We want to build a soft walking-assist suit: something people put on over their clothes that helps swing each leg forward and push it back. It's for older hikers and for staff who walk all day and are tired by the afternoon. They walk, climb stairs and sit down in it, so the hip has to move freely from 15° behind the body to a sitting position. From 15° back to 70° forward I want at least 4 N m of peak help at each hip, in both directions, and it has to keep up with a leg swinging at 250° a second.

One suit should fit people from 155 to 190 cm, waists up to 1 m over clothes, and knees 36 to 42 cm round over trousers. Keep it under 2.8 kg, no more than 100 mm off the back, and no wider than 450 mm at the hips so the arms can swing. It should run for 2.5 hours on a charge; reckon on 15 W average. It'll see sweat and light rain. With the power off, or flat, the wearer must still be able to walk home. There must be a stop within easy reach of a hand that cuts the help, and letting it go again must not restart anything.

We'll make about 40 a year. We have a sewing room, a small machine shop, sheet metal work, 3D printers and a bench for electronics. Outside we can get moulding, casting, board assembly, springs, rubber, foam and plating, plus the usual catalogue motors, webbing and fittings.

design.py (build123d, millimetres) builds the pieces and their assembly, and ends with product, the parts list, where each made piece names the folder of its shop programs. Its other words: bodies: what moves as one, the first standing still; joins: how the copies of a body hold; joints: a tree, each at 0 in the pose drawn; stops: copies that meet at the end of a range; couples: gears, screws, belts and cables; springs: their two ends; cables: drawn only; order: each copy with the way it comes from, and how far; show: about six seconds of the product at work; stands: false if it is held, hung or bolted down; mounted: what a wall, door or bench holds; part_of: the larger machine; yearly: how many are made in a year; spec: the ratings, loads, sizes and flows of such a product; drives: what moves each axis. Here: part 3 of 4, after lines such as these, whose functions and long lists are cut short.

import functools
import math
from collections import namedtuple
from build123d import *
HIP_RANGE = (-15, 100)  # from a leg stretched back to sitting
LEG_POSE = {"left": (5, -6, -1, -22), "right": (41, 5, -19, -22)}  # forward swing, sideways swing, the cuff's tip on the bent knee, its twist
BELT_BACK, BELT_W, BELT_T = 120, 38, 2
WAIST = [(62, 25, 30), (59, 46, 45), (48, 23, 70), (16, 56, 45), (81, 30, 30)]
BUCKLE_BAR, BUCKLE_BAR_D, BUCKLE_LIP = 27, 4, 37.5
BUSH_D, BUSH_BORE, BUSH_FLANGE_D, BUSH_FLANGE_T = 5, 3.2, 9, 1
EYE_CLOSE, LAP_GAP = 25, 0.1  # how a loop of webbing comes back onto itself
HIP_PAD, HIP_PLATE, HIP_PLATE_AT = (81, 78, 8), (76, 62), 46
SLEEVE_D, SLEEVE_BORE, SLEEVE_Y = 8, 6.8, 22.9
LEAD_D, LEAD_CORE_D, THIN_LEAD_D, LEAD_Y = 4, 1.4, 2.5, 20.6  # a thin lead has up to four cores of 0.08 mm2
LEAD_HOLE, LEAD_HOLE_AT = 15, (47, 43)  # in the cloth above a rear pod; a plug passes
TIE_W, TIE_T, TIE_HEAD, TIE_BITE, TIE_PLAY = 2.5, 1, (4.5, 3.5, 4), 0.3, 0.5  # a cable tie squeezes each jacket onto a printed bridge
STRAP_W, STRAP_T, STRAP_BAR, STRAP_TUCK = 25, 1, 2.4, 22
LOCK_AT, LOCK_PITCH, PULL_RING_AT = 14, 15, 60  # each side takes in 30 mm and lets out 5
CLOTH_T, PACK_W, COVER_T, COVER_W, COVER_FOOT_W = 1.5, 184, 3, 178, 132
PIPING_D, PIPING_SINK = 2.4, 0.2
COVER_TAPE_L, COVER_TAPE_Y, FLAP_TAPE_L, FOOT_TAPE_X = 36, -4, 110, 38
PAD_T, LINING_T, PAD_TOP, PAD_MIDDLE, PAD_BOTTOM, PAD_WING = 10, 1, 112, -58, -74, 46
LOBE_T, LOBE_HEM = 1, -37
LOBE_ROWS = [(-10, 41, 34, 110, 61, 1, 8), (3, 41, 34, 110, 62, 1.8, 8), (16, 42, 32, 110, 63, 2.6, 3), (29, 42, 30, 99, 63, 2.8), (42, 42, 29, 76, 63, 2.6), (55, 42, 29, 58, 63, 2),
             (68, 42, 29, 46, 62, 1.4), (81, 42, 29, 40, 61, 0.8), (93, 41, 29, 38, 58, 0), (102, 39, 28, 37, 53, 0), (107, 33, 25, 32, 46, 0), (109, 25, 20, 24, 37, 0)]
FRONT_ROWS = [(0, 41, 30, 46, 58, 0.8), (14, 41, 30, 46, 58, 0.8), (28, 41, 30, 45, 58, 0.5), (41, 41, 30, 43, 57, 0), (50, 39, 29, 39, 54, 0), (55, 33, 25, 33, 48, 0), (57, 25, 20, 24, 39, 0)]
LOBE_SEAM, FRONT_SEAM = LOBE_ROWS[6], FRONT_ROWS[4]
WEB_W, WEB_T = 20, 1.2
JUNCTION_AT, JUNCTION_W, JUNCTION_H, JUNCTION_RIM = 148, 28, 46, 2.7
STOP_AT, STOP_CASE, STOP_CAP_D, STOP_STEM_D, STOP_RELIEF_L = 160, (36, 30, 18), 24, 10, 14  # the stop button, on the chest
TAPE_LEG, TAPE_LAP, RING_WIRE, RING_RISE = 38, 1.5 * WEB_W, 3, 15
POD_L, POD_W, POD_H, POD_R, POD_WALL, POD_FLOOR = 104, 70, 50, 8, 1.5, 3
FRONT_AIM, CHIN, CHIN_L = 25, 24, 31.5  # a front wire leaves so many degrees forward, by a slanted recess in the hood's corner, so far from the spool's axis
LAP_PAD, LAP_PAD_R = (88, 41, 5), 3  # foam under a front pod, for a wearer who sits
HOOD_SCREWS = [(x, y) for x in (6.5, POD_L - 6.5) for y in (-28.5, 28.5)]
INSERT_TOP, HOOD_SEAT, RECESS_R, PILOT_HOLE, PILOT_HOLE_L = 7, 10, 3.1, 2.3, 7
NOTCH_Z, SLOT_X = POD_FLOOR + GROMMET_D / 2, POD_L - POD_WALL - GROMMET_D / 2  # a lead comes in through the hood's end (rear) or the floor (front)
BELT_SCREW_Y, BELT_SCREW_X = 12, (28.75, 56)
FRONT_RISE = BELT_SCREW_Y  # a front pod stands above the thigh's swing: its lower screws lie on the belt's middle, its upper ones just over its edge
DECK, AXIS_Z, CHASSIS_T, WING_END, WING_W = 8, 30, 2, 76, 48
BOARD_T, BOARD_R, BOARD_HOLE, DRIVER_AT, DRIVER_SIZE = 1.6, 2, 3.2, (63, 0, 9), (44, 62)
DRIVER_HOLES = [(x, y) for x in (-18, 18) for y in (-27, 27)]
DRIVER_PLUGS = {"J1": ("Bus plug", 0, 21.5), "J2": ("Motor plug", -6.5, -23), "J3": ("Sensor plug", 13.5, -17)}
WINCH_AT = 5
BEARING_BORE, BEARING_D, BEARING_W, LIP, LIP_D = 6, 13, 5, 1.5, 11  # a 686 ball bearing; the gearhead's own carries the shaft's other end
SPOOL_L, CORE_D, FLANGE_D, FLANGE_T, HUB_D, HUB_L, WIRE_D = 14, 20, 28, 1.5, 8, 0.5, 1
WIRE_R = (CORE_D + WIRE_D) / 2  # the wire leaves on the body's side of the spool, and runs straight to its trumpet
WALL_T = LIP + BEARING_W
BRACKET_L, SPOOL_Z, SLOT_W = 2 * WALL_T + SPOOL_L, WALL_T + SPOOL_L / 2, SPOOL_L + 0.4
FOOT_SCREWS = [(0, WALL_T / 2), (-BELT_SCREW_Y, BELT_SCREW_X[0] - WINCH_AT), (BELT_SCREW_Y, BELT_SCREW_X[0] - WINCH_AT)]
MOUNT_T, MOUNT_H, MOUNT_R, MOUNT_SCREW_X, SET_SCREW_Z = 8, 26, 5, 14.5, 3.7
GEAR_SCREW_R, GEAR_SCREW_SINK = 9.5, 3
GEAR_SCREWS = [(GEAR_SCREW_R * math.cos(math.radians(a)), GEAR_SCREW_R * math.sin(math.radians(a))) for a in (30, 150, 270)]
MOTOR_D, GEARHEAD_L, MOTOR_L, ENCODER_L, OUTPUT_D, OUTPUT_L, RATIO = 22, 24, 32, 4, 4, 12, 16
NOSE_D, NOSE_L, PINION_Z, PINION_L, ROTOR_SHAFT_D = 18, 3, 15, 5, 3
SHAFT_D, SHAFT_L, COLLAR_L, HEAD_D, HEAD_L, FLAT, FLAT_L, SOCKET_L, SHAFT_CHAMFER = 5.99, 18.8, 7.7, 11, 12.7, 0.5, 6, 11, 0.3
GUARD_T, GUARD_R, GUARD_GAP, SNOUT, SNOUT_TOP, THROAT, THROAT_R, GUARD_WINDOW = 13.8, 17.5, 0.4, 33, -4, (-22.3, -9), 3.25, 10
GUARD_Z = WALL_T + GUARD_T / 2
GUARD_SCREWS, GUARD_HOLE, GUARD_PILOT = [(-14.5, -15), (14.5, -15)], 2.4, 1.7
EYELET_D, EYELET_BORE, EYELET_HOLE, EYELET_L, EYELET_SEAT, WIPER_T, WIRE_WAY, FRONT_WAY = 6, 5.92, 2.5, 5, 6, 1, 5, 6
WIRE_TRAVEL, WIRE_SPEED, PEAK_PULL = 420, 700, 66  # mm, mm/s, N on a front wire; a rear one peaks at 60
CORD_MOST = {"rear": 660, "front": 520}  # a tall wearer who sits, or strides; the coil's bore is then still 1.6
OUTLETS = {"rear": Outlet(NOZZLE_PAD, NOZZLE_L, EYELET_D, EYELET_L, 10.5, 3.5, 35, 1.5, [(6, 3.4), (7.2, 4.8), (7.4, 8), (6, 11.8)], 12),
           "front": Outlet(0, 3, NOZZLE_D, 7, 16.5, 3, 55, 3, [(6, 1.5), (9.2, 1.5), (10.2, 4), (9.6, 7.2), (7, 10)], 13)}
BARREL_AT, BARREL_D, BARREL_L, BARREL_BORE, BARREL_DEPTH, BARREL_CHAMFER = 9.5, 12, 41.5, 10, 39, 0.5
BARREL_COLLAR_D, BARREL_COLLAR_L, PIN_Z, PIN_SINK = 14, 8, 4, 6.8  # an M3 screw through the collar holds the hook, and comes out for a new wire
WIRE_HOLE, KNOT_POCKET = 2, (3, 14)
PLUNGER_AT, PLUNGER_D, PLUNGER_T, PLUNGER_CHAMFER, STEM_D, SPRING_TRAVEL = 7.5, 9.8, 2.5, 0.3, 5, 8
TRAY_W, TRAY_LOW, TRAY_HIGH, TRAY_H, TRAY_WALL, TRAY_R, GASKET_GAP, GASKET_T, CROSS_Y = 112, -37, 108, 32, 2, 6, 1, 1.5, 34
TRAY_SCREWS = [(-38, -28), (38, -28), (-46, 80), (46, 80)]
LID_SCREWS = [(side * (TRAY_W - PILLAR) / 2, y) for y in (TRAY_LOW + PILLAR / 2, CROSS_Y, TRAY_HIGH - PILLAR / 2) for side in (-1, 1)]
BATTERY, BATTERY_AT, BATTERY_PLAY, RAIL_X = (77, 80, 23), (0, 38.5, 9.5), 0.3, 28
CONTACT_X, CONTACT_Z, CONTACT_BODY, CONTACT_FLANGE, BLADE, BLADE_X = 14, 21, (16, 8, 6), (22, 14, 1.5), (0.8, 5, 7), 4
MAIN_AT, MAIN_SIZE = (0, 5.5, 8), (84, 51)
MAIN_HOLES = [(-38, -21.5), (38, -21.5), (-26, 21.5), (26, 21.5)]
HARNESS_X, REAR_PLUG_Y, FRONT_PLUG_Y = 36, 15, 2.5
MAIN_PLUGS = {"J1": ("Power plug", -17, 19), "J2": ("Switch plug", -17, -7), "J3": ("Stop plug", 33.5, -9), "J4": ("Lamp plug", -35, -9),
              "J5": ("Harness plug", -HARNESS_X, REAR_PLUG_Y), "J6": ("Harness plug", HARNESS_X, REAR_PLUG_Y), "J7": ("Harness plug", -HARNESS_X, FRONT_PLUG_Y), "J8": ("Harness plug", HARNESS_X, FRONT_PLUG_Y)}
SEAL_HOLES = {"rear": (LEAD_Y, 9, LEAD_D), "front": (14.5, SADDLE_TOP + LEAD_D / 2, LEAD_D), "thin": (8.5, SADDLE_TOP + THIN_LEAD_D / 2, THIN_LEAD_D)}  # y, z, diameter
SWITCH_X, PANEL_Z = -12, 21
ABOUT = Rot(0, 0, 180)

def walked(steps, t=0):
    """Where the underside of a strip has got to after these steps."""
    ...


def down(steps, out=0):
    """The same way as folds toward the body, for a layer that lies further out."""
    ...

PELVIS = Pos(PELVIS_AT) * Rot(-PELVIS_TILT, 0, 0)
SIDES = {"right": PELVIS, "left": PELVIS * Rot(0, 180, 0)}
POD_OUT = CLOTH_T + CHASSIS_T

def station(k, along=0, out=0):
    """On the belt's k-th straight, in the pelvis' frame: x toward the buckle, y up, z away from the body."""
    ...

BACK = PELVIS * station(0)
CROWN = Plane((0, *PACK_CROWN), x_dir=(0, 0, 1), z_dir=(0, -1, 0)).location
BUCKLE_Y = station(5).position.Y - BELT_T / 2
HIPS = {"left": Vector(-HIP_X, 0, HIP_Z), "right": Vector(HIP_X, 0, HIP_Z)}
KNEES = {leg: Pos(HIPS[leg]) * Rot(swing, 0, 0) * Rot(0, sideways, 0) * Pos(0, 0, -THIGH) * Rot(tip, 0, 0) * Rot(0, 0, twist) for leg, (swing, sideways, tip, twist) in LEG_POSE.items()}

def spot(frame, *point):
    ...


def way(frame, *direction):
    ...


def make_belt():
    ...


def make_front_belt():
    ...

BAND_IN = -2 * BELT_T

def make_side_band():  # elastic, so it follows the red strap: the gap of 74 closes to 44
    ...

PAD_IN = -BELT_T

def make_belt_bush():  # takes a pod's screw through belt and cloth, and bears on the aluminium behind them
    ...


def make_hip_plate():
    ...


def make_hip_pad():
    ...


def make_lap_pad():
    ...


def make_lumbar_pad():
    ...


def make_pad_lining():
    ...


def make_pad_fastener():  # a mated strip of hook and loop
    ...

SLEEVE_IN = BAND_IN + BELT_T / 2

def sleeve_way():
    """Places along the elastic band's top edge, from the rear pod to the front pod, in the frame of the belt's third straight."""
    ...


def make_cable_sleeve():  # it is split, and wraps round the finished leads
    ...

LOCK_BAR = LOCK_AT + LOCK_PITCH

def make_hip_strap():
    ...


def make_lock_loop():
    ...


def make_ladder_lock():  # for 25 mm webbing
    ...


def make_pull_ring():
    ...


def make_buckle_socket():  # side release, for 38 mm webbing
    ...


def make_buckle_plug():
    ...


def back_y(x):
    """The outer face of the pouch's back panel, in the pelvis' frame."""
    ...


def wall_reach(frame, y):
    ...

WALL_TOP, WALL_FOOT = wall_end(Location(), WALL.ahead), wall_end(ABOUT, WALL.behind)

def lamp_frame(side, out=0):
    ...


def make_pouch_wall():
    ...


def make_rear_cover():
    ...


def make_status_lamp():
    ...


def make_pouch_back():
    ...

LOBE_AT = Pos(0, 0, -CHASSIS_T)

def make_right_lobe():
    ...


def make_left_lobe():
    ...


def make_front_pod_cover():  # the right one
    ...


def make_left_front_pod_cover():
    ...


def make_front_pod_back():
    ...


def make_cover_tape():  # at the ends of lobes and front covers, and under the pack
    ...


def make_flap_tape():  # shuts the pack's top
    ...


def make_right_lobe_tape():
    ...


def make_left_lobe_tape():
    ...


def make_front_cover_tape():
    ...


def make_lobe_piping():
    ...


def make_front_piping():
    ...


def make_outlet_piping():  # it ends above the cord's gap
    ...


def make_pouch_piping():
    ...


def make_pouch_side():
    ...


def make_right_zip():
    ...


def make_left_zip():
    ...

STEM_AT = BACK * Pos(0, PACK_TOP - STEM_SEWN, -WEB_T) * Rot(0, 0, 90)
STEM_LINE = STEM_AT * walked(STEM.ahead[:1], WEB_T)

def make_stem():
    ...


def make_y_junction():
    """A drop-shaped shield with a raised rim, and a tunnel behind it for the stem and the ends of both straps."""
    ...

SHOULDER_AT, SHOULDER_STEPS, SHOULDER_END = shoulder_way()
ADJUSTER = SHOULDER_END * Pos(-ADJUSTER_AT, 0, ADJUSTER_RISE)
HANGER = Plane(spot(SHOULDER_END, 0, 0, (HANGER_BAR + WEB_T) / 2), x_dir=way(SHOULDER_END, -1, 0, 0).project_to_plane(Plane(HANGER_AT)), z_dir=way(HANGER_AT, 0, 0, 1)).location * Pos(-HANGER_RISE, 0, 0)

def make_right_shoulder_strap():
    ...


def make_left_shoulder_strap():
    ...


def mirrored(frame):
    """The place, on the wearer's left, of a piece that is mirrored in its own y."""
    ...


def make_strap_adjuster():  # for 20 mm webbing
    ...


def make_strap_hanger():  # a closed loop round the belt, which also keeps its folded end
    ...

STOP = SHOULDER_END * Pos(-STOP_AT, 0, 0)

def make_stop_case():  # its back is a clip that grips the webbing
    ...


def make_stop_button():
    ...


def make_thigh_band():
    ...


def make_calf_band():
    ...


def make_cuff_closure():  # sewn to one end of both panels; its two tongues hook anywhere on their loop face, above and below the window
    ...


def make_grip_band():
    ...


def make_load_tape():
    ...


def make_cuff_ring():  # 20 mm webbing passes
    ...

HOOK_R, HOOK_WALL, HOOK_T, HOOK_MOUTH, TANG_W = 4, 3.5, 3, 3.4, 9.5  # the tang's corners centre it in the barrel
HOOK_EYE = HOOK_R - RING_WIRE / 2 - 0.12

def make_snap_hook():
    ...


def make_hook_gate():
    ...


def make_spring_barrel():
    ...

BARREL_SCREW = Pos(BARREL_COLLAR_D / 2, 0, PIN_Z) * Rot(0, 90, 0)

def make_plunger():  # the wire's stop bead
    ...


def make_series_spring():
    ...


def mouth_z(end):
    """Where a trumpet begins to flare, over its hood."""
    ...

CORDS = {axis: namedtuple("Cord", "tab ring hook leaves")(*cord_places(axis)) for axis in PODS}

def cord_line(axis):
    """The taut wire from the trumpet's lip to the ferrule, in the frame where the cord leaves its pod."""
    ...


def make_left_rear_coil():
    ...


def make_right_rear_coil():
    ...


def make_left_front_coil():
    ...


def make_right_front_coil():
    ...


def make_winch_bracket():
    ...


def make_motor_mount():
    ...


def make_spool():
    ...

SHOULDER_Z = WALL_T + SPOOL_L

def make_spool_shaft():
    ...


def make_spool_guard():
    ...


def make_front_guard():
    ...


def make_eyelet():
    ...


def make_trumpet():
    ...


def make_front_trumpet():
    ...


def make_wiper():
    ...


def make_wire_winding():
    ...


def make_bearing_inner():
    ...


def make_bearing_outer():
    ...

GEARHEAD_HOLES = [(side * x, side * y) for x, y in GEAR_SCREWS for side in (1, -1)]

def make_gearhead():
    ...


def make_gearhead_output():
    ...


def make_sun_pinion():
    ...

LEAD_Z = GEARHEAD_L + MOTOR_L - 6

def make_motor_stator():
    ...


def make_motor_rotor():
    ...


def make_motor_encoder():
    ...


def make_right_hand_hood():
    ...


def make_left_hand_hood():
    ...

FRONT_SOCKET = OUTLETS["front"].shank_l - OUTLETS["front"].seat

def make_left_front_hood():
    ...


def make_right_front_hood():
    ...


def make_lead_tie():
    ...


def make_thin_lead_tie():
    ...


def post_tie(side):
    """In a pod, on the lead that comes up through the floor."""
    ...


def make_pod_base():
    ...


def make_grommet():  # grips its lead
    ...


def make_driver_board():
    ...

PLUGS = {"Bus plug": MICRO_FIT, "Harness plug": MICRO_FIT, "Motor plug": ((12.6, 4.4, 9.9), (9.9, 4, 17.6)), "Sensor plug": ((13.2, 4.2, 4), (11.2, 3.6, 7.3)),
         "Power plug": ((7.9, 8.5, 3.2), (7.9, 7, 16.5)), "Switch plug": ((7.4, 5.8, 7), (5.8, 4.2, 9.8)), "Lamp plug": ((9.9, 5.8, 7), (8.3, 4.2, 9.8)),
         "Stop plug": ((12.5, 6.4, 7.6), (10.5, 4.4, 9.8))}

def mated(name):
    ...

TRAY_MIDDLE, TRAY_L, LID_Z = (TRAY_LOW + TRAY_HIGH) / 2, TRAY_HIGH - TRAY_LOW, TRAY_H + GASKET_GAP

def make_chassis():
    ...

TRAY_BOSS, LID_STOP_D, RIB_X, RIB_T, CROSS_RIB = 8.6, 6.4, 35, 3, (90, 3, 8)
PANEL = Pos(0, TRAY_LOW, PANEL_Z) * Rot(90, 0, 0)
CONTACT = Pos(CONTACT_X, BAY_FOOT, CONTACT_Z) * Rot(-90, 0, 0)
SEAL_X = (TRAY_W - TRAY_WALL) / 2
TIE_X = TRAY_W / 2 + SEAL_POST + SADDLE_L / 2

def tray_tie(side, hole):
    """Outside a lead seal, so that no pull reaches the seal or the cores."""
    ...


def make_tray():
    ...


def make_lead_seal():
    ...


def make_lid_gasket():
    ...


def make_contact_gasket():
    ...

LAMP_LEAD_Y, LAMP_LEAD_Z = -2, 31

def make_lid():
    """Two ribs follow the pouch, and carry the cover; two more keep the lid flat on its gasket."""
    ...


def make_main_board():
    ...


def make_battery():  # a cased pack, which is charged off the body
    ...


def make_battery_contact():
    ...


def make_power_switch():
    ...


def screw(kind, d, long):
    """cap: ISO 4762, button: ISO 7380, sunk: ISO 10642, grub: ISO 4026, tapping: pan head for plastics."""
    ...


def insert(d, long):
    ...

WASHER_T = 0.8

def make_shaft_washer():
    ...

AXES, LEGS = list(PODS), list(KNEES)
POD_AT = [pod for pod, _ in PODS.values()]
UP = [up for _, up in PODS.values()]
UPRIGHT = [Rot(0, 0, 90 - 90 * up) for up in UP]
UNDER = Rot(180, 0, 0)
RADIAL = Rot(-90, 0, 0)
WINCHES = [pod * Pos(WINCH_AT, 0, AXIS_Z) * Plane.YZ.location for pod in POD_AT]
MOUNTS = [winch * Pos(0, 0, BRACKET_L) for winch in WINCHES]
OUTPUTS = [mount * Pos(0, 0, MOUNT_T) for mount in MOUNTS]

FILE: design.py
MOTORS = [output * upright for output, upright in zip(OUTPUTS, UPRIGHT)]
GUARDS = [winch * Pos(0, 0, GUARD_Z) * Rot(0, 90 - 90 * up, 0) for winch, up in zip(WINCHES, UP)]
EYELETS = [guard * Pos(EYELET_SEAT - SNOUT, -WIRE_R, 0) * Rot(0, -90, 0) for guard in GUARDS[:2]]
BEARINGS = [winch * Pos(0, 0, LIP) for winch in WINCHES]
DRIVERS = [pod * Pos(DRIVER_AT) * upright for pod, upright in zip(POD_AT, UPRIGHT)]
GROMMETS = [pod * Pos(POD_WALL / 2, up * LEAD_Y, NOTCH_Z) * Rot(0, 90, 0) for pod, up in zip(POD_AT[:2], UP)]
GROMMETS += [pod * Pos(SLOT_X, up * LEAD_Y, POD_FLOOR - POD_WALL / 2) for pod, up in zip(POD_AT[2:], UP[2:])]
BARRELS = [cord.hook * Pos(0, 0, BARREL_AT) for cord in CORDS.values()]
CUFFS = [KNEES["left"] * ABOUT, KNEES["right"]]
TRAY = BACK * Pos(0, 0, POD_OUT)
MAIN = TRAY * Pos(MAIN_AT)
LEAD_TIES = [TRAY * tray_tie(side, hole) for hole in ("rear", "front") for side in (-1, 1)] + [pod * post_tie(up) for pod, up in zip(POD_AT[2:], UP[2:])]
HIP_SIDES = [SIDES[leg] for leg in LEGS]
SLEEVES = [side * station(2, 0, SLEEVE_IN) * Pos(0, up * SLEEVE_Y, 0) for side, up in zip(HIP_SIDES, UP)]
LAMPS = [PELVIS * CROWN * lamp_frame(side) * Pos(0, 0, CLOTH_T + COVER_T) for side in (1, -1)]
BUCKLE = PELVIS * Pos(0, BUCKLE_Y + (BELT_T + BUCKLE_BAR_D) / 2, 0)
BUSHES = [[pod * Pos(x, side * BELT_SCREW_Y, PAD_IN - POD_OUT) for pod in POD_AT for side in (-1, 1)] for x in BELT_SCREW_X]
ON_BUSH = Pos(0, 0, -BUSH_FLANGE_T) * UNDER
NOZZLES = [cord.leaves * Pos(0, 0, OUTLETS[axis.split()[1]].seat) for axis, cord in CORDS.items()]
WIPERS = [eyelet * Pos(0, 0, EYELET_L) for eyelet in EYELETS] + [CORDS[axis].leaves * Pos(0, 0, -FRONT_SOCKET - WIPER_T) for axis in AXES[2:]]
LAP_PADS = [pod * Pos(0, -up * (POD_W + LAP_PAD[2]) / 2 + LAP_PAD[2] / 2, 0) * Rot(90, 0, 0) for pod, up in zip(POD_AT[2:], UP[2:])]
LOBES = [pod * LOBE_AT for pod in POD_AT[:2]]
FRONT_COVERS = [pod * LOBE_AT * Pos(POD_L / 2, 0, 0) * upright for pod, upright in zip(POD_AT[2:], UPRIGHT[2:])]
FLAP_TAPE = BACK * Pos(0, spot(WALL_TOP, wall_reach(WALL_TOP, back_y(0)), 0, 0).Z, CLOTH_T)
COVER_TAPES = [BACK * Pos(side * FOOT_TAPE_X, WALL_FOOT.position.Z - CLOTH_T, CLOTH_T) for side in (-1, 1)]
COVER_TAPES += [lobe * Pos(LOBE_ROWS[-1][0] - LOBE_T, up * COVER_TAPE_Y, 0) * Rot(0, 0, -90) for lobe, up in zip(LOBES, UP)]
COVER_TAPES += [cover * Pos(side * (FRONT_ROWS[-1][0] - LOBE_T), COVER_TAPE_Y, 0) * Rot(0, 0, -90 * side) for cover in FRONT_COVERS for side in (-1, 1)]


def plugged(board, plugs, name):
    return [board * Pos(x, y, BOARD_T) for kind, x, y in plugs.values() if kind == name]


def copies(part, places):
    return [place * part for place in places]


if __name__ == "__main__":
    assembly = Compound(children=[
        BACK * Pos(0, 0, -BELT_T) * make_belt(),  # Belt
        BUCKLE * Rot(90, 0, 0) * make_buckle_socket(),  # Buckle socket
        BUCKLE * Rot(90, 0, 0) * ABOUT * make_buckle_plug(),  # Buckle plug
        *copies(make_front_belt(), [side * station(4, 0, -BELT_T) for side in HIP_SIDES]),  # Front belt
        *copies(make_side_band(), [side * station(2, 0, BAND_IN) for side in HIP_SIDES]),  # Side band
        *copies(make_hip_plate(), [pod * LOBE_AT for pod in POD_AT[2:]]),  # Hip plate
        *copies(make_hip_pad(), [side * station(4, 0, PAD_IN - HIP_PAD[2]) * Pos(0, up * FRONT_RISE, 0) for side, up in zip(HIP_SIDES, UP)]),  # Hip pad
        *copies(make_lap_pad(), LAP_PADS),  # Lap pad
        BACK * Pos(0, 0, PAD_IN - PAD_T) * make_lumbar_pad(),  # Lumbar pad
        BACK * Pos(0, 0, PAD_IN - PAD_T - LINING_T) * make_pad_lining(),  # Pad lining
        BACK * Pos(0, 55, PAD_IN) * make_pad_fastener(),  # Pad fastener
        *copies(make_cable_sleeve(), SLEEVES),  # Cable sleeve
        *copies(make_hip_strap(), [side * station(2, LOCK_BAR) for side in HIP_SIDES]),  # Hip strap
        *copies(make_lock_loop(), [side * station(2) for side in HIP_SIDES]),  # Lock loop
        *copies(make_ladder_lock(), [side * station(2, LOCK_AT) for side in HIP_SIDES]),  # Ladder lock
        *copies(make_pull_ring(), [side * station(2, PULL_RING_AT, 2 * STRAP_T + LAP_GAP + STRAP_BAR / 2) * Rot(0, 100, 0) * Rot(0, 0, 90) for side in HIP_SIDES]),  # Pull ring
        BACK * make_pouch_back(),  # Pouch back
        PELVIS * CROWN * make_pouch_wall(),  # Pouch wall
        *copies(make_pouch_side(), [PELVIS * Plane.YZ.offset(x).location for x in (-PACK_W / 2, PACK_W / 2 - CLOTH_T)]),  # Pouch side
        PELVIS * Plane.YZ.offset(-PACK_W / 2).location * make_left_zip(),  # Left zip
        PELVIS * Plane.YZ.offset(PACK_W / 2).location * make_right_zip(),  # Right zip
        *copies(make_pouch_piping(), [PELVIS * Plane.YZ.offset(side * (PACK_W - PIPING_D) / 2).location for side in (-1, 1)]),  # Pouch piping
        PELVIS * CROWN * Pos(0, 0, CLOTH_T) * make_rear_cover(),  # Rear cover
        *copies(make_status_lamp(), LAMPS),  # Status lamp
        LOBES[0] * make_left_lobe(),  # Left lobe
        LOBES[1] * make_right_lobe(),  # Right lobe
        *copies(make_lobe_piping(), [lobe * Pos(LOBE_SEAM[0], 0, 0) * upright for lobe, upright in zip(LOBES, UPRIGHT)]),  # Lobe piping
        FRONT_COVERS[0] * make_left_front_pod_cover(),  # Left front pod cover
        FRONT_COVERS[1] * make_front_pod_cover(),  # Front pod cover
        *copies(make_front_piping(), [cover * Pos(up * FRONT_SEAM[0], 0, 0) for cover, up in zip(FRONT_COVERS, UP[2:])]),  # Front piping
        *copies(make_outlet_piping(), [cover * Pos(-up * FRONT_SEAM[0], 0, 0) for cover, up in zip(FRONT_COVERS, UP[2:])]),  # Outlet piping
        *copies(make_front_pod_back(), [POD_AT[2] * Pos(0, 0, -POD_OUT), POD_AT[3] * LOBE_AT * UNDER]),  # Front pod back
        FLAP_TAPE * make_flap_tape(),  # Flap tape
        *copies(make_cover_tape(), COVER_TAPES),  # Cover tape
        LOBES[0] * make_left_lobe_tape(),  # Left lobe tape
        LOBES[1] * make_right_lobe_tape(),  # Right lobe tape
        *copies(make_front_cover_tape(), FRONT_COVERS),  # Front cover tape
        STEM_AT * make_stem(),  # Stem
        STEM_LINE * Pos(JUNCTION_AT, 0, WEB_T) * make_y_junction(),  # Y junction
        mirrored(SHOULDER_AT) * make_left_shoulder_strap(),  # Left shoulder strap

        SHOULDER_AT * make_right_shoulder_strap(),  # Right shoulder strap
        *copies(make_strap_adjuster(), [mirrored(ADJUSTER), ADJUSTER]),  # Strap adjuster
        *copies(make_strap_hanger(), [mirrored(HANGER), HANGER]),  # Strap hanger
        STOP * make_stop_case(),  # Stop case
        STOP * make_stop_button(),  # Stop button
        BACK * Pos(0, 0, CLOTH_T) * make_chassis(),  # Chassis
        TRAY * make_tray(),  # Tray
        *copies(insert(4, 6), [TRAY * Pos(x, y) * UNDER for x, y in TRAY_SCREWS]),  # Tray insert
        *copies(screw("button", 4, 8), [TRAY * Pos(x, y, -CHASSIS_T) * UNDER for x, y in TRAY_SCREWS]),  # Tray screw
        TRAY * Pos(0, 0, TRAY_H) * make_lid_gasket(),  # Lid gasket
        TRAY * Pos(0, 0, LID_Z) * make_lid(),  # Lid
        *copies(insert(3, 4), [TRAY * Pos(x, y, LID_Z) for x, y in LID_SCREWS]),  # Lid insert
        *copies(screw("button", 3, 6), [TRAY * Pos(x, y, LID_Z + TRAY_WALL) for x, y in LID_SCREWS]),  # Lid screw
        TRAY * Pos(BATTERY_AT) * make_battery(),  # Battery
        *copies(make_contact_gasket(), [TRAY * CONTACT * Pos(0, 0, z) for z in (0, GASKET_GAP + CONTACT_FLANGE[2])]),  # Contact gasket
        TRAY * CONTACT * Pos(0, 0, GASKET_GAP) * make_battery_contact(),  # Battery contact
        TRAY * PANEL * Pos(SWITCH_X, 0) * make_power_switch(),  # Power switch
        *copies(make_lead_seal(), [TRAY * Plane.YZ.offset(side * SEAL_X - TRAY_WALL / 2).location for side in (-1, 1)]),  # Lead seal
        *copies(make_lead_tie(), LEAD_TIES),  # Lead tie
        *copies(make_thin_lead_tie(), [TRAY * tray_tie(side, "thin") for side in (-1, 1)]),  # Thin lead tie
        MAIN * make_main_board(),  # Main board
        *copies(mated("Power plug"), plugged(MAIN, MAIN_PLUGS, "Power plug")),  # Power plug
        *copies(mated("Switch plug"), plugged(MAIN, MAIN_PLUGS, "Switch plug")),  # Switch plug
        *copies(mated("Stop plug"), plugged(MAIN, MAIN_PLUGS, "Stop plug")),  # Stop plug
        *copies(mated("Lamp plug"), plugged(MAIN, MAIN_PLUGS, "Lamp plug")),  # Lamp plug
        *copies(mated("Harness plug"), plugged(MAIN, MAIN_PLUGS, "Harness plug")),  # Harness plug
        *copies(make_pod_base(), POD_AT),  # Pod base
        POD_AT[0] * make_left_hand_hood(),  # Left hand hood
        POD_AT[1] * make_right_hand_hood(),  # Right hand hood
        POD_AT[2] * make_left_front_hood(),  # Left front hood
        POD_AT[3] * make_right_front_hood(),  # Right front hood
        *copies(insert(3, 4), [pod * Pos(x, y, INSERT_TOP) for pod in POD_AT for x, y in HOOD_SCREWS]),  # Hood insert
        *copies(screw("button", 3, 8), [pod * Pos(x, y, HOOD_SEAT) for pod in POD_AT for x, y in HOOD_SCREWS]),  # Hood screw
        *copies(insert(3, 4), [pod * Pos(BELT_SCREW_X[1], side * BELT_SCREW_Y, INSERT_TOP) for pod in POD_AT for side in (-1, 1)]),  # Base insert
        *copies(make_belt_bush(), BUSHES[0] + BUSHES[1]),  # Belt bush
        *copies(screw("button", 3, 20), [bush * ON_BUSH for bush in BUSHES[0]]),  # Long belt screw
        *copies(screw("button", 3, 14), [bush * ON_BUSH for bush in BUSHES[1]]),  # Short belt screw
        *copies(make_grommet(), GROMMETS),  # Grommet
        *copies(make_driver_board(), DRIVERS),  # Driver board
        *copies(screw("tapping", 2.9, 8), [board * Pos(x, y, BOARD_T) for board, holes in [*((d, DRIVER_HOLES) for d in DRIVERS), (MAIN, MAIN_HOLES)] for x, y in holes]),  # Board screw
        *copies(mated("Bus plug"), [p for board in DRIVERS for p in plugged(board, DRIVER_PLUGS, "Bus plug")]),  # Bus plug
        *copies(mated("Motor plug"), [p for board in DRIVERS for p in plugged(board, DRIVER_PLUGS, "Motor plug")]),  # Motor plug
        *copies(mated("Sensor plug"), [p for board in DRIVERS for p in plugged(board, DRIVER_PLUGS, "Sensor plug")]),  # Sensor plug
        *copies(make_winch_bracket(), WINCHES),  # Winch bracket
        *copies(screw("sunk", 3, 14), [pod * Pos(WINCH_AT + FOOT_SCREWS[0][1], 0) * UNDER for pod in POD_AT]),  # Bracket screw
        *copies(make_bearing_outer(), BEARINGS),  # Bearing outer ring
        *copies(make_bearing_inner(), BEARINGS),  # Bearing inner ring
        *copies(make_spool(), [winch * Pos(0, 0, WALL_T) for winch in WINCHES]),  # Spool
        *copies(make_wire_winding(), [winch * Pos(0, 0, WALL_T) for winch in WINCHES]),  # Wire winding
        *copies(screw("grub", 3, 6), [winch * Pos(0, BEARING_BORE / 2 - FLAT + 6, SPOOL_Z) * RADIAL for winch in WINCHES]),  # Spool set screw
        *copies(make_spool_shaft(), [winch * Pos(0, 0, SHOULDER_Z) for winch in WINCHES]),  # Spool shaft
        *copies(screw("grub", 3, 4), [mount * Pos(0, OUTPUT_D / 2 - FLAT + 4, SET_SCREW_Z) * RADIAL for mount in MOUNTS]),  # Shaft set screw
        *copies(make_shaft_washer(), [winch * Pos(0, 0, LIP - WASHER_T) for winch in WINCHES]),  # Shaft washer
        *copies(screw("button", 3, 6), [winch * Pos(0, 0, LIP - WASHER_T) * UNDER for winch in WINCHES]),  # Shaft screw
        *copies(make_spool_guard(), GUARDS[:2]),  # Spool guard
        *copies(make_front_guard(), GUARDS[2:]),  # Front guard
        *copies(screw("tapping", 2.2, 13), [winch * Pos(x, y) * UNDER for winch in WINCHES for x, y in GUARD_SCREWS]),  # Guard screw
        *copies(make_eyelet(), EYELETS),  # Eyelet
        *copies(make_trumpet(), NOZZLES[:2]),  # Trumpet
        *copies(make_front_trumpet(), NOZZLES[2:]),  # Front trumpet
        *copies(make_wiper(), WIPERS),  # Wiper
        *copies(make_motor_mount(), MOUNTS),  # Motor mount
        *copies(screw("cap", 3, 14), [output * Pos(side * MOUNT_SCREW_X, 0) for output in OUTPUTS for side in (-1, 1)]),  # Mount screw
        *copies(screw("cap", 2, 8), [mount * Pos(x, y, GEAR_SCREW_SINK) * UNDER for mount in MOUNTS for x, y in GEAR_SCREWS]),  # Gearhead screw
        *copies(make_gearhead(), MOTORS),  # Gearhead
        *copies(make_gearhead_output(), OUTPUTS),  # Gearhead output
        *copies(make_sun_pinion(), [motor * Pos(0, 0, PINION_Z) for motor in MOTORS]),  # Sun pinion
        *copies(make_motor_stator(), MOTORS),  # Motor stator
        *copies(make_motor_rotor(), MOTORS),  # Motor rotor
        *copies(make_motor_encoder(), MOTORS),  # Motor encoder
        CORDS["left rear"].leaves * make_left_rear_coil(),  # Left rear coil
        CORDS["right rear"].leaves * make_right_rear_coil(),  # Right rear coil
        CORDS["left front"].leaves * make_left_front_coil(),  # Left front coil
        CORDS["right front"].leaves * make_right_front_coil(),  # Right front coil
        *copies(make_spring_barrel(), BARRELS),  # Spring barrel
        *copies(make_series_spring(), [barrel * Pos(0, 0, PLUNGER_AT + PLUNGER_T) for barrel in BARRELS]),  # Series spring
        *copies(make_plunger(), [barrel * Pos(0, 0, PLUNGER_AT) for barrel in BARRELS]),  # Plunger
        *copies(screw("sunk", 3, BARREL_COLLAR_D), [barrel * BARREL_SCREW for barrel in BARRELS]),  # Barrel screw
        *copies(make_snap_hook(), [cord.hook for cord in CORDS.values()]),  # Snap hook
        *copies(make_hook_gate(), [cord.hook * Pos(0, HOOK_R + 0.6, HOOK_EYE) for cord in CORDS.values()]),  # Hook gate
        *copies(make_cuff_ring(), [cord.ring for cord in CORDS.values()]),  # Cuff ring
        *copies(make_load_tape(), [cord.tab * Plane((0, WEB_T + RING_WIRE / 2, 0), x_dir=(0, 0, 1), z_dir=(0, -1, 0)).location for cord in CORDS.values()]),  # Load tape
        *copies(make_thigh_band(), CUFFS),  # Thigh band
        *copies(make_calf_band(), CUFFS),  # Calf band
        *copies(make_cuff_closure(), CUFFS),  # Cuff closure
        *copies(make_grip_band(), CUFFS),  # Grip band
    ])


# ---------------------------------------------------------------- Product
BLACK, CLOTH, RED, SHIELD = "#1c1c1f plastic", "#232327 fabric", "#c8162e fabric", "#4a4e57 plastic"
HOOK = "snap hook 20 mm with flat eye and spring gate, 200 N"
MOTOR, GEARHEAD = "brushless DC motor 22 mm, 14.4 V 45 W, 10 mN m/A, 0.35 ohm, with Hall sensors, thermistor and encoder", "planetary gearbox 22 mm, 16:1, output on ball bearings for 50 N radial"
STOP_SWITCH, TAPE_STOCK, PIPING = "stop button 24 mm, latching, two normally closed contacts, 24 V 1 A, in a clip-on case with a moulded-on four-core lead", "hook and loop tape 20 mm, mated", "corded piping 2.4 mm"
MADE = {
    ("fabric", CLOTH): ["Belt", "Front belt", "Pad lining", "Pouch back", "Pouch wall", "Pouch side", "Left lobe", "Right lobe", "Front pod cover", "Left front pod cover", "Front pod back", "Load tape", "Thigh band", "Calf band", "Cuff closure"],
    ("fabric", "#3c3e45 fabric"): ["Stem", "Left shoulder strap", "Right shoulder strap"],
    ("fabric", RED): ["Hip strap", "Lock loop"],
    ("foam", "#2b2b2e foam"): ["Lumbar pad", "Hip pad", "Lap pad", "Lid gasket", "Contact gasket"],
    ("rubber EPDM", "black rubber"): ["Lead seal"],
    ("felt", "grey felt"): ["Wiper"],
    ("silicone", "dark grey rubber"): ["Grip band"],
    ("ABS", SHIELD): ["Rear cover", "Y junction"],
    ("ABS", BLACK): ["Tray", "Lid", "Pod base", "Left hand hood", "Right hand hood", "Left front hood", "Right front hood"],
    ("acetal (POM)", "white plastic"): ["Spool guard", "Front guard"],
    ("aluminium 5052-H32", "aluminium"): ["Chassis", "Hip plate"],
    ("aluminium 6061-T6", "aluminium"): ["Winch bracket", "Motor mount", "Spool", "Belt bush"],
    ("aluminium 6061-T6", "black anodised aluminium"): ["Spring barrel"],
    ("stainless steel 303", "stainless steel"): ["Spool shaft"],
    ("brass C360", "brass"): ["Plunger"],
    ("stainless steel 304", "stainless steel"): ["Series spring"],
    ("FR4", "green"): ["Main board", "Driver board"],
}
STANDARD = {  # every machine screw in a winch, in a barrel or through the belt has a nylon locking patch, which does ABS no harm
    "Tray insert": "INSERT M4x6", "Lid insert": "INSERT M3x4", "Hood insert": "INSERT M3x4", "Base insert": "INSERT M3x4",
    "Tray screw": "ISO7380 M4x8", "Lid screw": "ISO7380 M3x6", "Long belt screw": "ISO7380 M3x20", "Short belt screw": "ISO7380 M3x14", "Shaft screw": "ISO7380 M3x6",
    "Hood screw": "ISO7380 M3x8", "Bracket screw": "ISO10642 M3x14", "Mount screw": "ISO4762 M3x14", "Gearhead screw": "ISO4762 M2x8",
    "Spool set screw": "ISO4026 M3x6", "Shaft set screw": "ISO4026 M3x4", "Board screw": "TAPPING 2.9x8", "Guard screw": "TAPPING 2.2x13",
    "Barrel screw": "ISO10642 M3x14", "Bearing inner ring": "BEARING 686", "Bearing outer ring": "BEARING 686",
}
BOUGHT = {  # what it is sold as, material, finish, grams
    "Buckle socket": ("side release buckle 38 mm, adjustable at both ends", "acetal (POM)", BLACK, 11), "Buckle plug": ("side release buckle 38 mm, adjustable at both ends", "acetal (POM)", BLACK, 7),
    "Ladder lock": ("ladder lock 25 mm", "acetal (POM)", BLACK, 3.5), "Pull ring": ("D-ring 25 mm", "acetal (POM)", "#34343a plastic", 1),
    "Strap adjuster": ("webbing slide 20 mm", "acetal (POM)", BLACK, 2), "Strap hanger": ("belt loop 38 mm with a bar for 20 mm webbing", "acetal (POM)", BLACK, 3.5),
    "Pad fastener": ("hook and loop tape 25 mm", "fabric", CLOTH, 2), "Cable sleeve": ("split braided sleeving 7 mm", "fabric", CLOTH, 1),
    "Side band": ("elastic webbing 38 mm, 110 mm long at rest", "fabric", CLOTH, 3.5),
    **{name: (TAPE_STOCK, "fabric", CLOTH, grams) for name, grams in (("Cover tape", 0.4), ("Flap tape", 1.2), ("Left lobe tape", 1), ("Right lobe tape", 1), ("Front cover tape", 0.9))},
    **{name: (PIPING, "fabric", "#2e2e33 fabric", grams) for name, grams in (("Pouch piping", 0.8), ("Lobe piping", 0.4), ("Front piping", 0.4), ("Outlet piping", 0.3))},
    **{name: ("open-end zip no. 5 with two sliders, 210 mm", "PA6", "#34343a plastic", 4.5) for name in ("Left zip", "Right zip")},
    "Status lamp": ("panel LED 5 mm with resistor, white, 12 to 18 V, 10 mA", "PC", "white plastic", 0.5), "Grommet": ("split cable grommet 5 x 3.5", "rubber", "black rubber", 0.1),
    **{name: ("cable tie 2.5 mm, 80 N", "PA6", BLACK, 0.1) for name in ("Lead tie", "Thin lead tie")},
    "Stop case": (STOP_SWITCH, "PA6", BLACK, 14), "Stop button": (STOP_SWITCH, "PA6", "#c8162e plastic", 3),
    "Battery": ("cased lithium-ion battery 4S1P 18650, 14.4 V 3 Ah, with protection board and thermistor, for its desk charger", "PC", BLACK, 235),
    "Battery contact": ("snap-in battery connector with two moulded-in blades, 15 A", "PA6", BLACK, 2),
    "Power switch": ("snap-in rocker switch 21 x 15, 3 A, IP65, with panel seal", "PA6", BLACK, 4),
    "Power plug": ("JST VH 2-way header and plug, 10 A", "PA6", "white plastic", 1.3), "Switch plug": ("JST XH 2-way header and plug, 3 A", "PA6", "white plastic", 0.5),
    "Stop plug": ("JST XA 4-way header and latching plug, 3 A", "PA6", "white plastic", 0.9),
    "Lamp plug": ("JST XH 3-way header and plug", "PA6", "white plastic", 0.6), "Harness plug": ("Micro-Fit 2x2 header and plug, 8 A", "PA6", BLACK, 1.5),
    "Bus plug": ("Micro-Fit 2x2 header and plug, 8 A", "PA6", BLACK, 1.5), "Motor plug": ("Micro-Fit 1x3 header and plug, 8 A", "PA6", BLACK, 1.2),
    "Sensor plug": ("JST GH 8-way header and plug", "PA6", "white plastic", 0.4),
    "Gearhead": (GEARHEAD, "stainless steel 304", "stainless steel", 30), "Gearhead output": (GEARHEAD, "steel C45", "steel", 18), "Sun pinion": (GEARHEAD, "steel C45", "steel", 0.5),
    "Motor stator": (MOTOR, "steel C45", "blackened steel", 52), "Motor rotor": (MOTOR, "steel C45", "steel", 13), "Motor encoder": (MOTOR, "PA6", BLACK, 4),
    "Shaft washer": ("flat washer 3.2 x 8 x 0.8", "mild steel S235", "zinc steel", 0.3), "Trumpet": ("flanged ceramic wire guide 6 x 2.5, polished bell R10", "ceramic", "#2a2a2e plastic", 1.2),
    "Front trumpet": ("flanged ceramic wire guide 9 x 2.5, polished bell R10", "ceramic", "#2a2a2e plastic", 3),
    "Eyelet": ("ceramic wire guide 6 x 2.5 x 5", "ceramic", "#e8b8c0 plastic", 0.5), "Wire winding": ("polyethylene braid line 1 mm, 900 N", "HDPE", "#d8d8d0 plastic", 0.5),
    "Snap hook": (HOOK, "stainless steel 304", "blackened steel", 4), "Hook gate": (HOOK, "stainless spring steel 301", "blackened steel", 0.04),
    "Cuff ring": ("welded D-ring 20 mm", "stainless steel 304", "blackened steel", 3.7),
    **{f"{axis.capitalize()} coil": ("soft coil guard 9 mm with boot and ferrule, 90 to 660 mm at 3 N", "TPE", BLACK, 5) for axis in AXES},
}
pieces = {name: {"folder": name.lower().replace(" ", "_"), "material": material, "finish": finish} for (material, finish), names in MADE.items() for name in names}
pieces |= {name: {"bought": size} for name, size in STANDARD.items()}
pieces |= {name: dict(zip(("bought", "material", "finish", "grams"), row)) for name, row in BOUGHT.items()}


def thread(d, pitch, start, end, male=False):
    return {"male": male, "d": d, "pitch": pitch, "from": start, "to": end}


NOSE = (NOSE_D, 0.5, [0, 0, GEARHEAD_L], [0, 0, GEARHEAD_L - NOSE_L])
pieces["Gearhead"]["threads"] = [thread(*NOSE), *(thread(2, 0.4, [x, y, 0], [x, y, 4]) for x, y in GEARHEAD_HOLES)]
pieces["Motor stator"]["threads"] = [thread(*NOSE, male=True)]
pieces["Hook gate"]["flexible"] = True  # a spring gate


def nth(name, k, each=1):
    """The copies of a piece that belong to the k-th winch, cord or side."""
    return [f"{name}-{k * each + i + 1}" for i in range(each)]


def of(k, *names):
    return [f"{name}-{k + 1}" for name in names]


def every(name, count):
    return nth(name, 0, count)


def rounded(vector):
    return [round(v, 3) for v in vector]


HOODS = ["Left hand hood-1", "Right hand hood-1", "Left front hood-1", "Right front hood-1"]
POD_COVERS = ["Left front pod cover-1", "Front pod cover-1"]
SPOOL_GUARDS, TRUMPETS = every("Spool guard", 2) + every("Front guard", 2), every("Trumpet", 2) + every("Front trumpet", 2)
COILS = [f"{axis.capitalize()} coil-1" for axis in AXES]
THIGHS = [f"{axis.split()[0]} thigh" for axis in AXES]

bodies = {"belt": ["Belt-1"]}
for k, leg in enumerate(LEGS):
    fittings = ("Spring barrel", "Series spring", "Barrel screw", "Snap hook", "Hook gate", "Cuff ring", "Load tape")
    bodies[f"{leg} thigh"] = of(k, "Thigh band", "Calf band", "Cuff closure", "Grip band") + of(k, *fittings) + of(k + 2, *fittings)
for k, axis in enumerate(AXES):
    bodies[f"{axis} spool"] = of(k, "Spool", "Spool shaft", "Wire winding", "Spool set screw", "Shaft set screw", "Shaft washer", "Shaft screw", "Gearhead output", "Bearing inner ring")
    bodies[f"{axis} rotor"] = of(k, "Motor rotor", "Sun pinion")
    bodies[f"{axis} plunger"] = of(k, "Plunger")

# A rear wire lies on the buttock, so its lever on the hip stays the same. A front wire runs straight: its lever is 95 standing, 120 in a stride, 110 on a stair at 70 degrees, and 37 at 100.
REAR_LEVER = 120
HIP_RANGES = {leg: [end - LEG_POSE[leg][0] for end in HIP_RANGE] for leg in LEGS}


def wound_in(axis, flexion):
    leg, end = axis.split()
    swing = flexion - LEG_POSE[leg][0]
    if end == "rear":
        return -swing * REAR_LEVER / WIRE_R
    mouth, tab = NOZZLES[AXES.index(axis)].position - HIPS[leg], CORDS[axis].tab.position - HIPS[leg]
    return math.degrees(((tab - mouth).length - (tab.rotate(Axis.X, swing) - mouth).length) / WIRE_R)


joints = [{"name": f"{leg} hip", "type": "hinge", "on": "belt", "moves": f"{leg} thigh", "at": rounded(HIPS[leg]), "axis": [1, 0, 0], "range": HIP_RANGES[leg], "slack": True} for leg in LEGS]
couples, stops, springs, drives = [], [], [], []
for k, axis in enumerate(AXES):
    line = {"at": rounded(WINCHES[k].position), "axis": rounded(way(WINCHES[k], 0, 0, UP[k]))}  # a winch turns positive as it winds in
    paid_out = cord_line(axis)[0].length - CORD_MOST[axis.split()[1]]  # the range serves wearers of 155 to 190 cm; this one's hip uses about half of it
    joints += [{"name": f"{axis} winch", "type": "hinge", "on": "belt", "moves": f"{axis} spool", **line, "range": [round(math.degrees((paid_out + wire) / WIRE_R)) for wire in (0, WIRE_TRAVEL)]},
               {"name": f"{axis} motor", "type": "hinge", "on": "belt", "moves": f"{axis} rotor", **line},
               {"name": f"{axis} spring", "type": "slide", "on": THIGHS[k], "moves": f"{axis} plunger", "at": rounded(BARRELS[k].position), "axis": rounded(way(BARRELS[k], 0, 0, 1)), "range": [0, SPRING_TRAVEL]}]
    couples.append({"follows": f"{axis} motor", "drive": f"{axis} winch", "ratio": RATIO, "between": of(k, "Sun pinion", "Gearhead output"), "unit": True})
    stops += [{"joint": f"{axis} spring", "at": 0, "between": of(k, "Plunger", "Snap hook")}, {"joint": f"{axis} spring", "at": SPRING_TRAVEL, "between": of(k, "Plunger", "Spring barrel")}]
    springs += [{"copy": of(k, "Series spring")[0], "from": [THIGHS[k], rounded(spot(BARRELS[k], 0, 0, BARREL_DEPTH))], "to": [f"{axis} plunger", rounded(spot(BARRELS[k], 0, 0, PLUNGER_AT + PLUNGER_T))]},
                {"copy": COILS[k], "from": ["belt", rounded(spot(CORDS[axis].leaves, 0, 0, OUTLETS[axis.split()[1]].boot))], "to": [THIGHS[k], rounded(spot(BARRELS[k], 0, 0, BARREL_L))]}]
    # 25 and 55 mN m at the motor (2.5 A, and the driver's limit of 5.5 A), through 16:1 at 80%: 30 N lasting and 67 N at most on the wire. Full speed at 66 N takes 10.7 V, and 2.5 V for winding and bridge.
    # At 30 N they lose 2.8 W, for a third of each stride.
    drives.append({"joint": f"{axis} winch", "by": of(k, "Motor stator", "Motor rotor"), "rated": 0.32, "peak": 0.7, "speed": round(math.degrees(WIRE_SPEED / WIRE_R))})
for k, leg in enumerate(LEGS):
    couples.append({"follows": f"{leg} hip", "drive": f"{leg} rear winch", "ratio": round(-WIRE_R / REAR_LEVER, 4), "cable": True})

joins = [
    ["Buckle plug-1", "Buckle socket-1", "snap"],
    ["Pad lining-1", "Lumbar pad-1", "glue"], ["Pad fastener-1", "Lumbar pad-1", "glue"], ["Pad fastener-1", "Pouch back-1", "sew"], ["Pouch back-1", "Belt-1", "sew"],
    ["Rear cover-1", "Pouch wall-1", "sew"], ["Stem-1", "Pouch back-1", "sew"],
    ["Y junction-1", "Stem-1", "sew"],  # threaded on, and kept under the fork by a bar tack
    ["Lid gasket-1", "Tray-1", "glue"], ["Power switch-1", "Tray-1", "snap"], ["Battery contact-1", "Tray-1", "snap"], ["Battery-1", "Tray-1", "snap"],
    ["Contact gasket-2", "Battery contact-1", "glue"], ["Stop case-1", "Right shoulder strap-1", "clamp"],
]
TRAY_TIES, POD_TIES = every("Lead tie", 4) + every("Thin lead tie", 2), nth("Lead tie", 2, 2)
joins += [[tie, "Tray-1", "tie"] for tie in TRAY_TIES] + [[tie, *of(k + 2, "Pod base"), "tie"] for k, tie in enumerate(POD_TIES)]
# Each tape has one half sewn to a cover and the other to the panel behind it, so that the covers peel off for service and washing
tapes = [[tape, "Pouch wall-1", "Pouch back-1"] for tape in ("Flap tape-1", *every("Cover tape", 2))]
inserts = [[copy, "Tray-1"] for copy in every("Tray insert", 4) + every("Lid insert", 6)]
MAIN_HEADERS = ["Power plug-1", "Switch plug-1", "Stop plug-1", "Lamp plug-1", *every("Harness plug", 4)]
headers = [[copy, "Main board-1"] for copy in MAIN_HEADERS]
for k, leg in enumerate(LEGS):
    lobe, lobe_tape, zipper, strap = (f"{leg.capitalize()} {name}-1" for name in ("lobe", "lobe tape", "zip", "shoulder strap"))
    joins += [[*of(k, name), "Belt-1", "sew"] for name in ("Side band", "Lock loop")]
    joins += [[*of(k, name, "Front belt"), "sew"] for name in ("Side band", "Hip strap", "Front pod back")] + [[*of(k, "Hip pad", "Front belt"), "glue"]]
    joins += [[*of(k, "Lap pad"), HOODS[k + 2], "glue"], [*of(k, "Eyelet", "Spool guard"), "press"]]
    joins += [[*of(k, name, "Thigh band"), "sew"] for name in ("Calf band", "Grip band", "Cuff closure")]  # the closure is sewn at one end and hooks on at the other
    joins += [[*of(k, a, b), "sew"] for a, b in (("Ladder lock", "Lock loop"), ("Pull ring", "Hip strap"), ("Cable sleeve", "Side band"))]  # bar tacks
    joins += [[*of(k, name), "Pouch wall-1", "sew"] for name in ("Pouch side", "Pouch piping")] + [[*of(k, name), lobe, "sew"] for name in ("Pouch side", "Lobe piping")]
    joins += [[copy, POD_COVERS[k], "sew"] for copy in of(k, "Front piping", "Outlet piping")]
    joins += [[zipper, *of(k, "Pouch side"), "sew"], [*of(k, "Status lamp"), "Rear cover-1", "glue"], [strap, "Stem-1", "sew"], [strap, *of(k, "Strap adjuster"), "sew"]]
    tapes += [[tape, lobe, "Pouch back-1"] for tape in (lobe_tape, *of(k + 2, "Cover tape"))]
    tapes += [[tape, POD_COVERS[k], *of(k, "Front pod back")] for tape in of(k, "Front cover tape") + nth("Cover tape", k + 2, 2)]
for k in range(4):
    inserts += [[copy, *of(k, "Pod base")] for copy in nth("Hood insert", k, 4) + nth("Base insert", k, 2)]
    headers += [[copy, *of(k, "Driver board")] for copy in of(k, "Bus plug", "Motor plug", "Sensor plug")]
    joins += [[*of(k, "Sun pinion", "Motor rotor"), "glue"], [TRUMPETS[k], HOODS[k], "glue"], [*of(k, "Wire winding", "Spool"), "linked"],
              [*of(k, "Snap hook", "Cuff ring"), "linked"], [*of(k, "Load tape"), *of(k % 2, "Thigh band"), "sew"]]
joins += [[tape, cloth, "sew"] for tape, *cloths in tapes for cloth in cloths]
joins += [[*pair, "press"] for pair in inserts]  # knurled, and melted in
joins += [[*pair, "solder"] for pair in headers]


def passing(body, frame, *marks):
    """Points of a cable, each a place and a direction in a frame."""
    return [[body, rounded(spot(frame, *at)), rounded(way(frame, *toward).normalized())] for at, toward in marks]


def cable(d, finish, *runs):
    return {"d": d, "finish": finish, "through": [point for run in runs for point in run]}


def plug_top(name):
    return BOARD_T + PLUGS[name][1][2]


# Rails:
#   BAT, 14.4 V 3 Ah from the battery's blades: plug J1 and a 10 A fuse. The battery is charged off the body.
#   ON, by a 1 A fuse, plug J2 and the rocker switch: the lamps on J4, switched by two small MOSFETs, and the converter for +3V3 (radio controller, inertial sensor, watchdog, CAN).
#   VM, 14.4 V, 9.5 A peak, by two 40 V MOSFETs in series, with a TVS on each side. The stop button on J3 has a contact for each; the first also needs the controller's enable, the second its 50 ms watchdog.
#     The rocker opens both. The controller runs from ON, and reads both contacts and VM.
#     Start, only at switch-on or on the wearer's command: both contacts shut; each MOSFET on alone, while VM must stay low; then both. The drivers wake with their bridges asleep, and have 300 ms to answer.
#     From then on a silent driver, an open contact or a fall of VM opens both and latches. Letting the button out starts nothing, and a contact that stayed shut alone bars the next start.
#   J5 to J8, a 5 A fuse each: one lead to each driver (VM and GND 0.5 mm2, CANH and CANL 0.14 mm2). The front ones run through the sleeves, and have a loop in the lobes for the red straps' travel.
#   Each driver: a crystal times its bus; a bridge of 0.1 ohm feeds the three phases on J2, measures all three, and limits them by itself to 5.5 A (67 N); its 3.3 V feeds Hall sensors, thermistor and encoder on J3.
#   At switch-on each winch finds its zero by winding in to 3 N on the standing wearer; it keeps that tension when idle, and stops if it is lost. No brakes, no fan.
cables, TO_X, TO_Y, TO_Z, BACK_X, BACK_Y, BACK_Z = [], (1, 0, 0), (0, 1, 0), (0, 0, 1), (-1, 0, 0), (0, -1, 0), (0, 0, -1)
BUS_X, BUS_Y, BUS_TOP = DRIVER_AT[0] + DRIVER_PLUGS["J1"][1], DRIVER_PLUGS["J1"][2], DRIVER_AT[2] + plug_top("Bus plug")
JACKET_X, TIED_X, LEAD_BEND, CORE_BEND = SEAL_X - 3, TIE_X + TIE_W / 2, 3 * LEAD_D + 0.5, 3 * LEAD_CORE_D + 0.2


def main_plug(name, dx=0, dy=0):
    kind, x, y = MAIN_PLUGS[name]
    return MAIN_AT[0] + x + dx, MAIN_AT[1] + y + dy, MAIN_AT[2] + plug_top(kind)


def sealed(side, hole):
    """Out of the tray, through a hole of its lead seal, and over its saddle."""
    y, z, _ = SEAL_HOLES[hole]
    return passing("belt", TRAY, *(((side * x, y, z), (side, 0, 0)) for x in (JACKET_X, TIED_X)))


def in_pod(k, *marks):
    """Points in a pod's frame, with y taken upward."""
    return passing("belt", POD_AT[k], *(((x, UP[k] * y, z), (dx, UP[k] * dy, dz)) for (x, y, z), (dx, dy, dz) in marks))


def round_hip(k, lower):
    """From the tray, in a loop under the lobe, through the cloth and along the sleeve; a second lead runs so much lower."""
    side, (x, y) = UP[k], LEAD_HOLE_AT
    rise = passing("belt", TRAY, ((side * (TIED_X + LEAD_BEND + lower), SEAL_HOLES["front"][0] + LEAD_BEND, SEAL_HOLES["front"][1]), TO_Y))
    loop = in_pod(k, ((20, 66 - lower, 19), (1, 0, -0.25)), ((x + 1 - lower / 2, y + 1 - lower * 0.8, -2.7), (0.7, -0.5, -0.5)))
    sleeve = [point for mark in sleeve_way() for point in passing("belt", SLEEVES[k] * mark, ((0, side * (THIN_LEAD_D / 2 - lower), 0), TO_X))]
    return rise + loop + sleeve


for k, side in enumerate(UP[:2]):
    cables.append(cable(LEAD_D, "black rubber", sealed(side, "rear"), in_pod(k, ((POD_WALL / 2, LEAD_Y, NOTCH_Z), TO_X), ((24, BUS_Y, 22), (1, 0, 1.2)),
                                                                             ((BUS_X - LEAD_BEND, BUS_Y, BUS_TOP + LEAD_BEND), TO_X), ((BUS_X, BUS_Y, BUS_TOP), BACK_Z))))
    cables.append(cable(LEAD_D, "black rubber", sealed(side, "front"), round_hip(k, 0),
                        in_pod(k + 2, ((SLOT_X, LEAD_Y, 0), TO_Z), ((SLOT_X, LEAD_Y, 20), TO_Z), ((BUS_X + LEAD_BEND, BUS_Y, BUS_TOP + LEAD_BEND), BACK_X), ((BUS_X, BUS_Y, BUS_TOP), BACK_Z))))
    for hole, plug in (("rear", f"J{5 + k}"), ("front", f"J{7 + k}")):  # in the tray the jacket is stripped, so that the cores turn under the lid
        y, z, _ = SEAL_HOLES[hole]
        for (i, j), colour in zip(((1, 1), (1, -1), (-1, 1), (-1, -1)), ("red", "black", "white", "blue")):
            x0, y0, z0 = main_plug(plug, side * 1.5 * i, 1.5 * j)
            over = [((x0, y0, z0), TO_Z), ((x0 + side * CORE_BEND, y0 + 0.7 * i * j, z0 + CORE_BEND), (side, 0, 0))]
            down_to = [((side * (JACKET_X - CORE_BEND - 0.7 + 0.7 * i), y + 0.8 * j, (z + z0) / 2), BACK_Z)] * (hole == "rear")
            cables.append(cable(LEAD_CORE_D, f"{colour} rubber", passing("belt", TRAY, *over, *down_to, ((side * JACKET_X, y + 0.7 * j, z + 0.7 * i), (side, 0, 0)))))


def thin_lead(plug, side):
    x, y, z = main_plug(plug)
    return passing("belt", TRAY, ((x, y, z), TO_Z), ((side * (HARNESS_X + 5), y + 5.5, SEAL_HOLES["thin"][1] + 1), (side, 1, 0.3))) + sealed(side, "thin")


# The stop button's four-core lead goes on behind the right front pod, over its upper screws, and up the shoulder strap.
BELT_EDGE, OVER_SCREWS = (0, (BELT_W + THIN_LEAD_D) / 2, -THIN_LEAD_D / 2), FRONT_RISE + BELT_SCREW_Y + BUSH_FLANGE_D / 2 + THIN_LEAD_D
cables.append(cable(THIN_LEAD_D, "black rubber", thin_lead("J3", 1), round_hip(1, (LEAD_D + THIN_LEAD_D) / 2 + 0.1),
                    passing("belt", PELVIS * station(3) * walked(down([(WAIST[3][0], WAIST[3][1] / 2, WAIST[3][2])])), (BELT_EDGE, TO_X)),
                    passing("belt", PELVIS * station(4, 0, -THIN_LEAD_D / 2), ((0, OVER_SCREWS - 6, 0), (1, 0.4, 0)), *(((x, OVER_SCREWS, 0), TO_X) for x in (20, 62)), ((84, 54, 0), (0.4, 1, 0))),
                    passing("belt", STOP, *(((x, 0, STOP_CASE[2] / 2), BACK_X) for x in (STOP_AT - 70, STOP_CASE[0] / 2 + STOP_RELIEF_L)))))

for k, axis in enumerate(AXES):
    up, cord, end = UP[k], CORDS[axis], axis.split()[1]
    (_, mx, my), (_, sx, sy) = DRIVER_PLUGS["J2"], DRIVER_PLUGS["J3"]
    motor_x = DRIVER_AT[0] + up * mx
    cables.append(cable(2.5, "#b02020 rubber", passing("belt", MOTORS[k], ((-MOTOR_D / 2 - 0.5, 0, LEAD_Z), BACK_X)),
                        in_pod(k, ((84, my + 1.5, BUS_TOP + 8), (-1, -0.2, 0.7)), ((motor_x, my, BUS_TOP), BACK_Z))))
    cables.append(cable(1.2, "grey rubber", passing("belt", MOTORS[k], ((0.5 - MOTOR_D / 2, 0, GEARHEAD_L + MOTOR_L + 2), BACK_X), ((-16, -3 * up, LEAD_Z + 2), (0, -0.4 * up, -1))),
                        passing("belt", DRIVERS[k], ((sx + 5 * up, sy, plug_top("Sensor plug") + 5), (-up, 0, 0)), ((sx, sy, plug_top("Sensor plug")), BACK_Z))))
    line, _ = cord_line(axis)
    along = [(line @ f, line % f) for f in (0, 0.17, 0.33, 0.5, 0.67, 0.83)]
    wall = Vector(along[0][0].X, along[0][0].Y, 0).normalized() * (EYELET_HOLE - WIRE_D) / 2  # the side of the trumpet's bore that it lies on
    aimed, nose = (GUARDS[k], SNOUT) if end == "rear" else (GUARDS[k] * Rot(0, 0, -FRONT_AIM), GUARD_R)
    cables.append(cable(WIRE_D, "#2a2a2a rubber", passing(f"{axis} spool", aimed, ((0, -WIRE_R, 0), BACK_X)), passing("belt", aimed, ((-nose, -WIRE_R, 0), BACK_X)),
                        passing("belt", cord.leaves, ((wall.X, wall.Y, mouth_z(end)), TO_Z), *along[:3]), passing(THIGHS[k], cord.leaves, *along[3:]),
                        passing(THIGHS[k], BARRELS[k], ((0, 0, BARREL_L + 2), BACK_Z)), passing(f"{axis} plunger", BARRELS[k], ((0, 0, PLUNGER_AT + KNOT_POCKET[1] - 2), BACK_Z))))
for side, colour in ((-1, "red rubber"), (1, "black rubber")):
    x, y, z = main_plug("J1", 2 * side)
    tab = spot(CONTACT, side * BLADE_X, 0, GASKET_GAP - CONTACT_BODY[2] - 3)
    cables.append(cable(1.6, colour, passing("belt", TRAY, (tuple(tab), BACK_Y), ((tab.X - 7, y - 5.5 - side, z - 1), (-1, 0, 0.4)), ((x + 5, y - 1 + side, z + 5), BACK_X), ((x, y, z), BACK_Z))))
    x, y, z = main_plug("J2", 1.25 * side)
    cables.append(cable(1.3, "red rubber", passing("belt", TRAY, ((SWITCH_X + 3.5 * side, TRAY_LOW + 17.1, PANEL_Z), TO_Y), ((x, y - 5, z + 5), TO_Y), ((x, y, z), BACK_Z))))
# The lamps' three-core lead comes over the lid in a loop that lets the flap open.
LOOP_Z, LOOP_R, FORK_Y = LID_Z + LAMP_LEAD_Z - 2, 14, 55
cables.append(cable(THIN_LEAD_D, "black rubber", thin_lead("J4", -1), passing("belt", TRAY, ((-TIED_X - 9, SEAL_HOLES["thin"][0], SEAL_HOLES["thin"][1] + 9), TO_Z), ((-RIB_X - 14, 0, LOOP_Z), (1, -0.3, 0.3)),
                                                                              ((-RIB_X, LAMP_LEAD_Y, LOOP_Z + 2), TO_X), ((LOOP_R, LAMP_LEAD_Y + LOOP_R, LOOP_Z - 6), TO_Y), ((0, FORK_Y, LOOP_Z - 12), TO_Y))))
for lamp, side in zip(LAMPS, (-1, 1)):
    for pole, colour in ((-1, "red rubber"), (1, "black rubber")):
        cables.append(cable(0.9, colour, passing("belt", lamp, ((1.25 * pole, 0, -8), BACK_Z)), passing("belt", TRAY, ((0.45 * side, FORK_Y, LOOP_Z - 12 - 0.45 * pole), BACK_Y))))


def put(names, frame, toward, travel):
    return {"put": names, "from": rounded(way(frame, *toward).normalized()), "travel": travel}


def threaded(*names, how="threaded"):
    return [{"put": [name], "in_place": how} for name in names]


def group(name, *steps):
    return {"group": name, "steps": list(steps)}


order = []
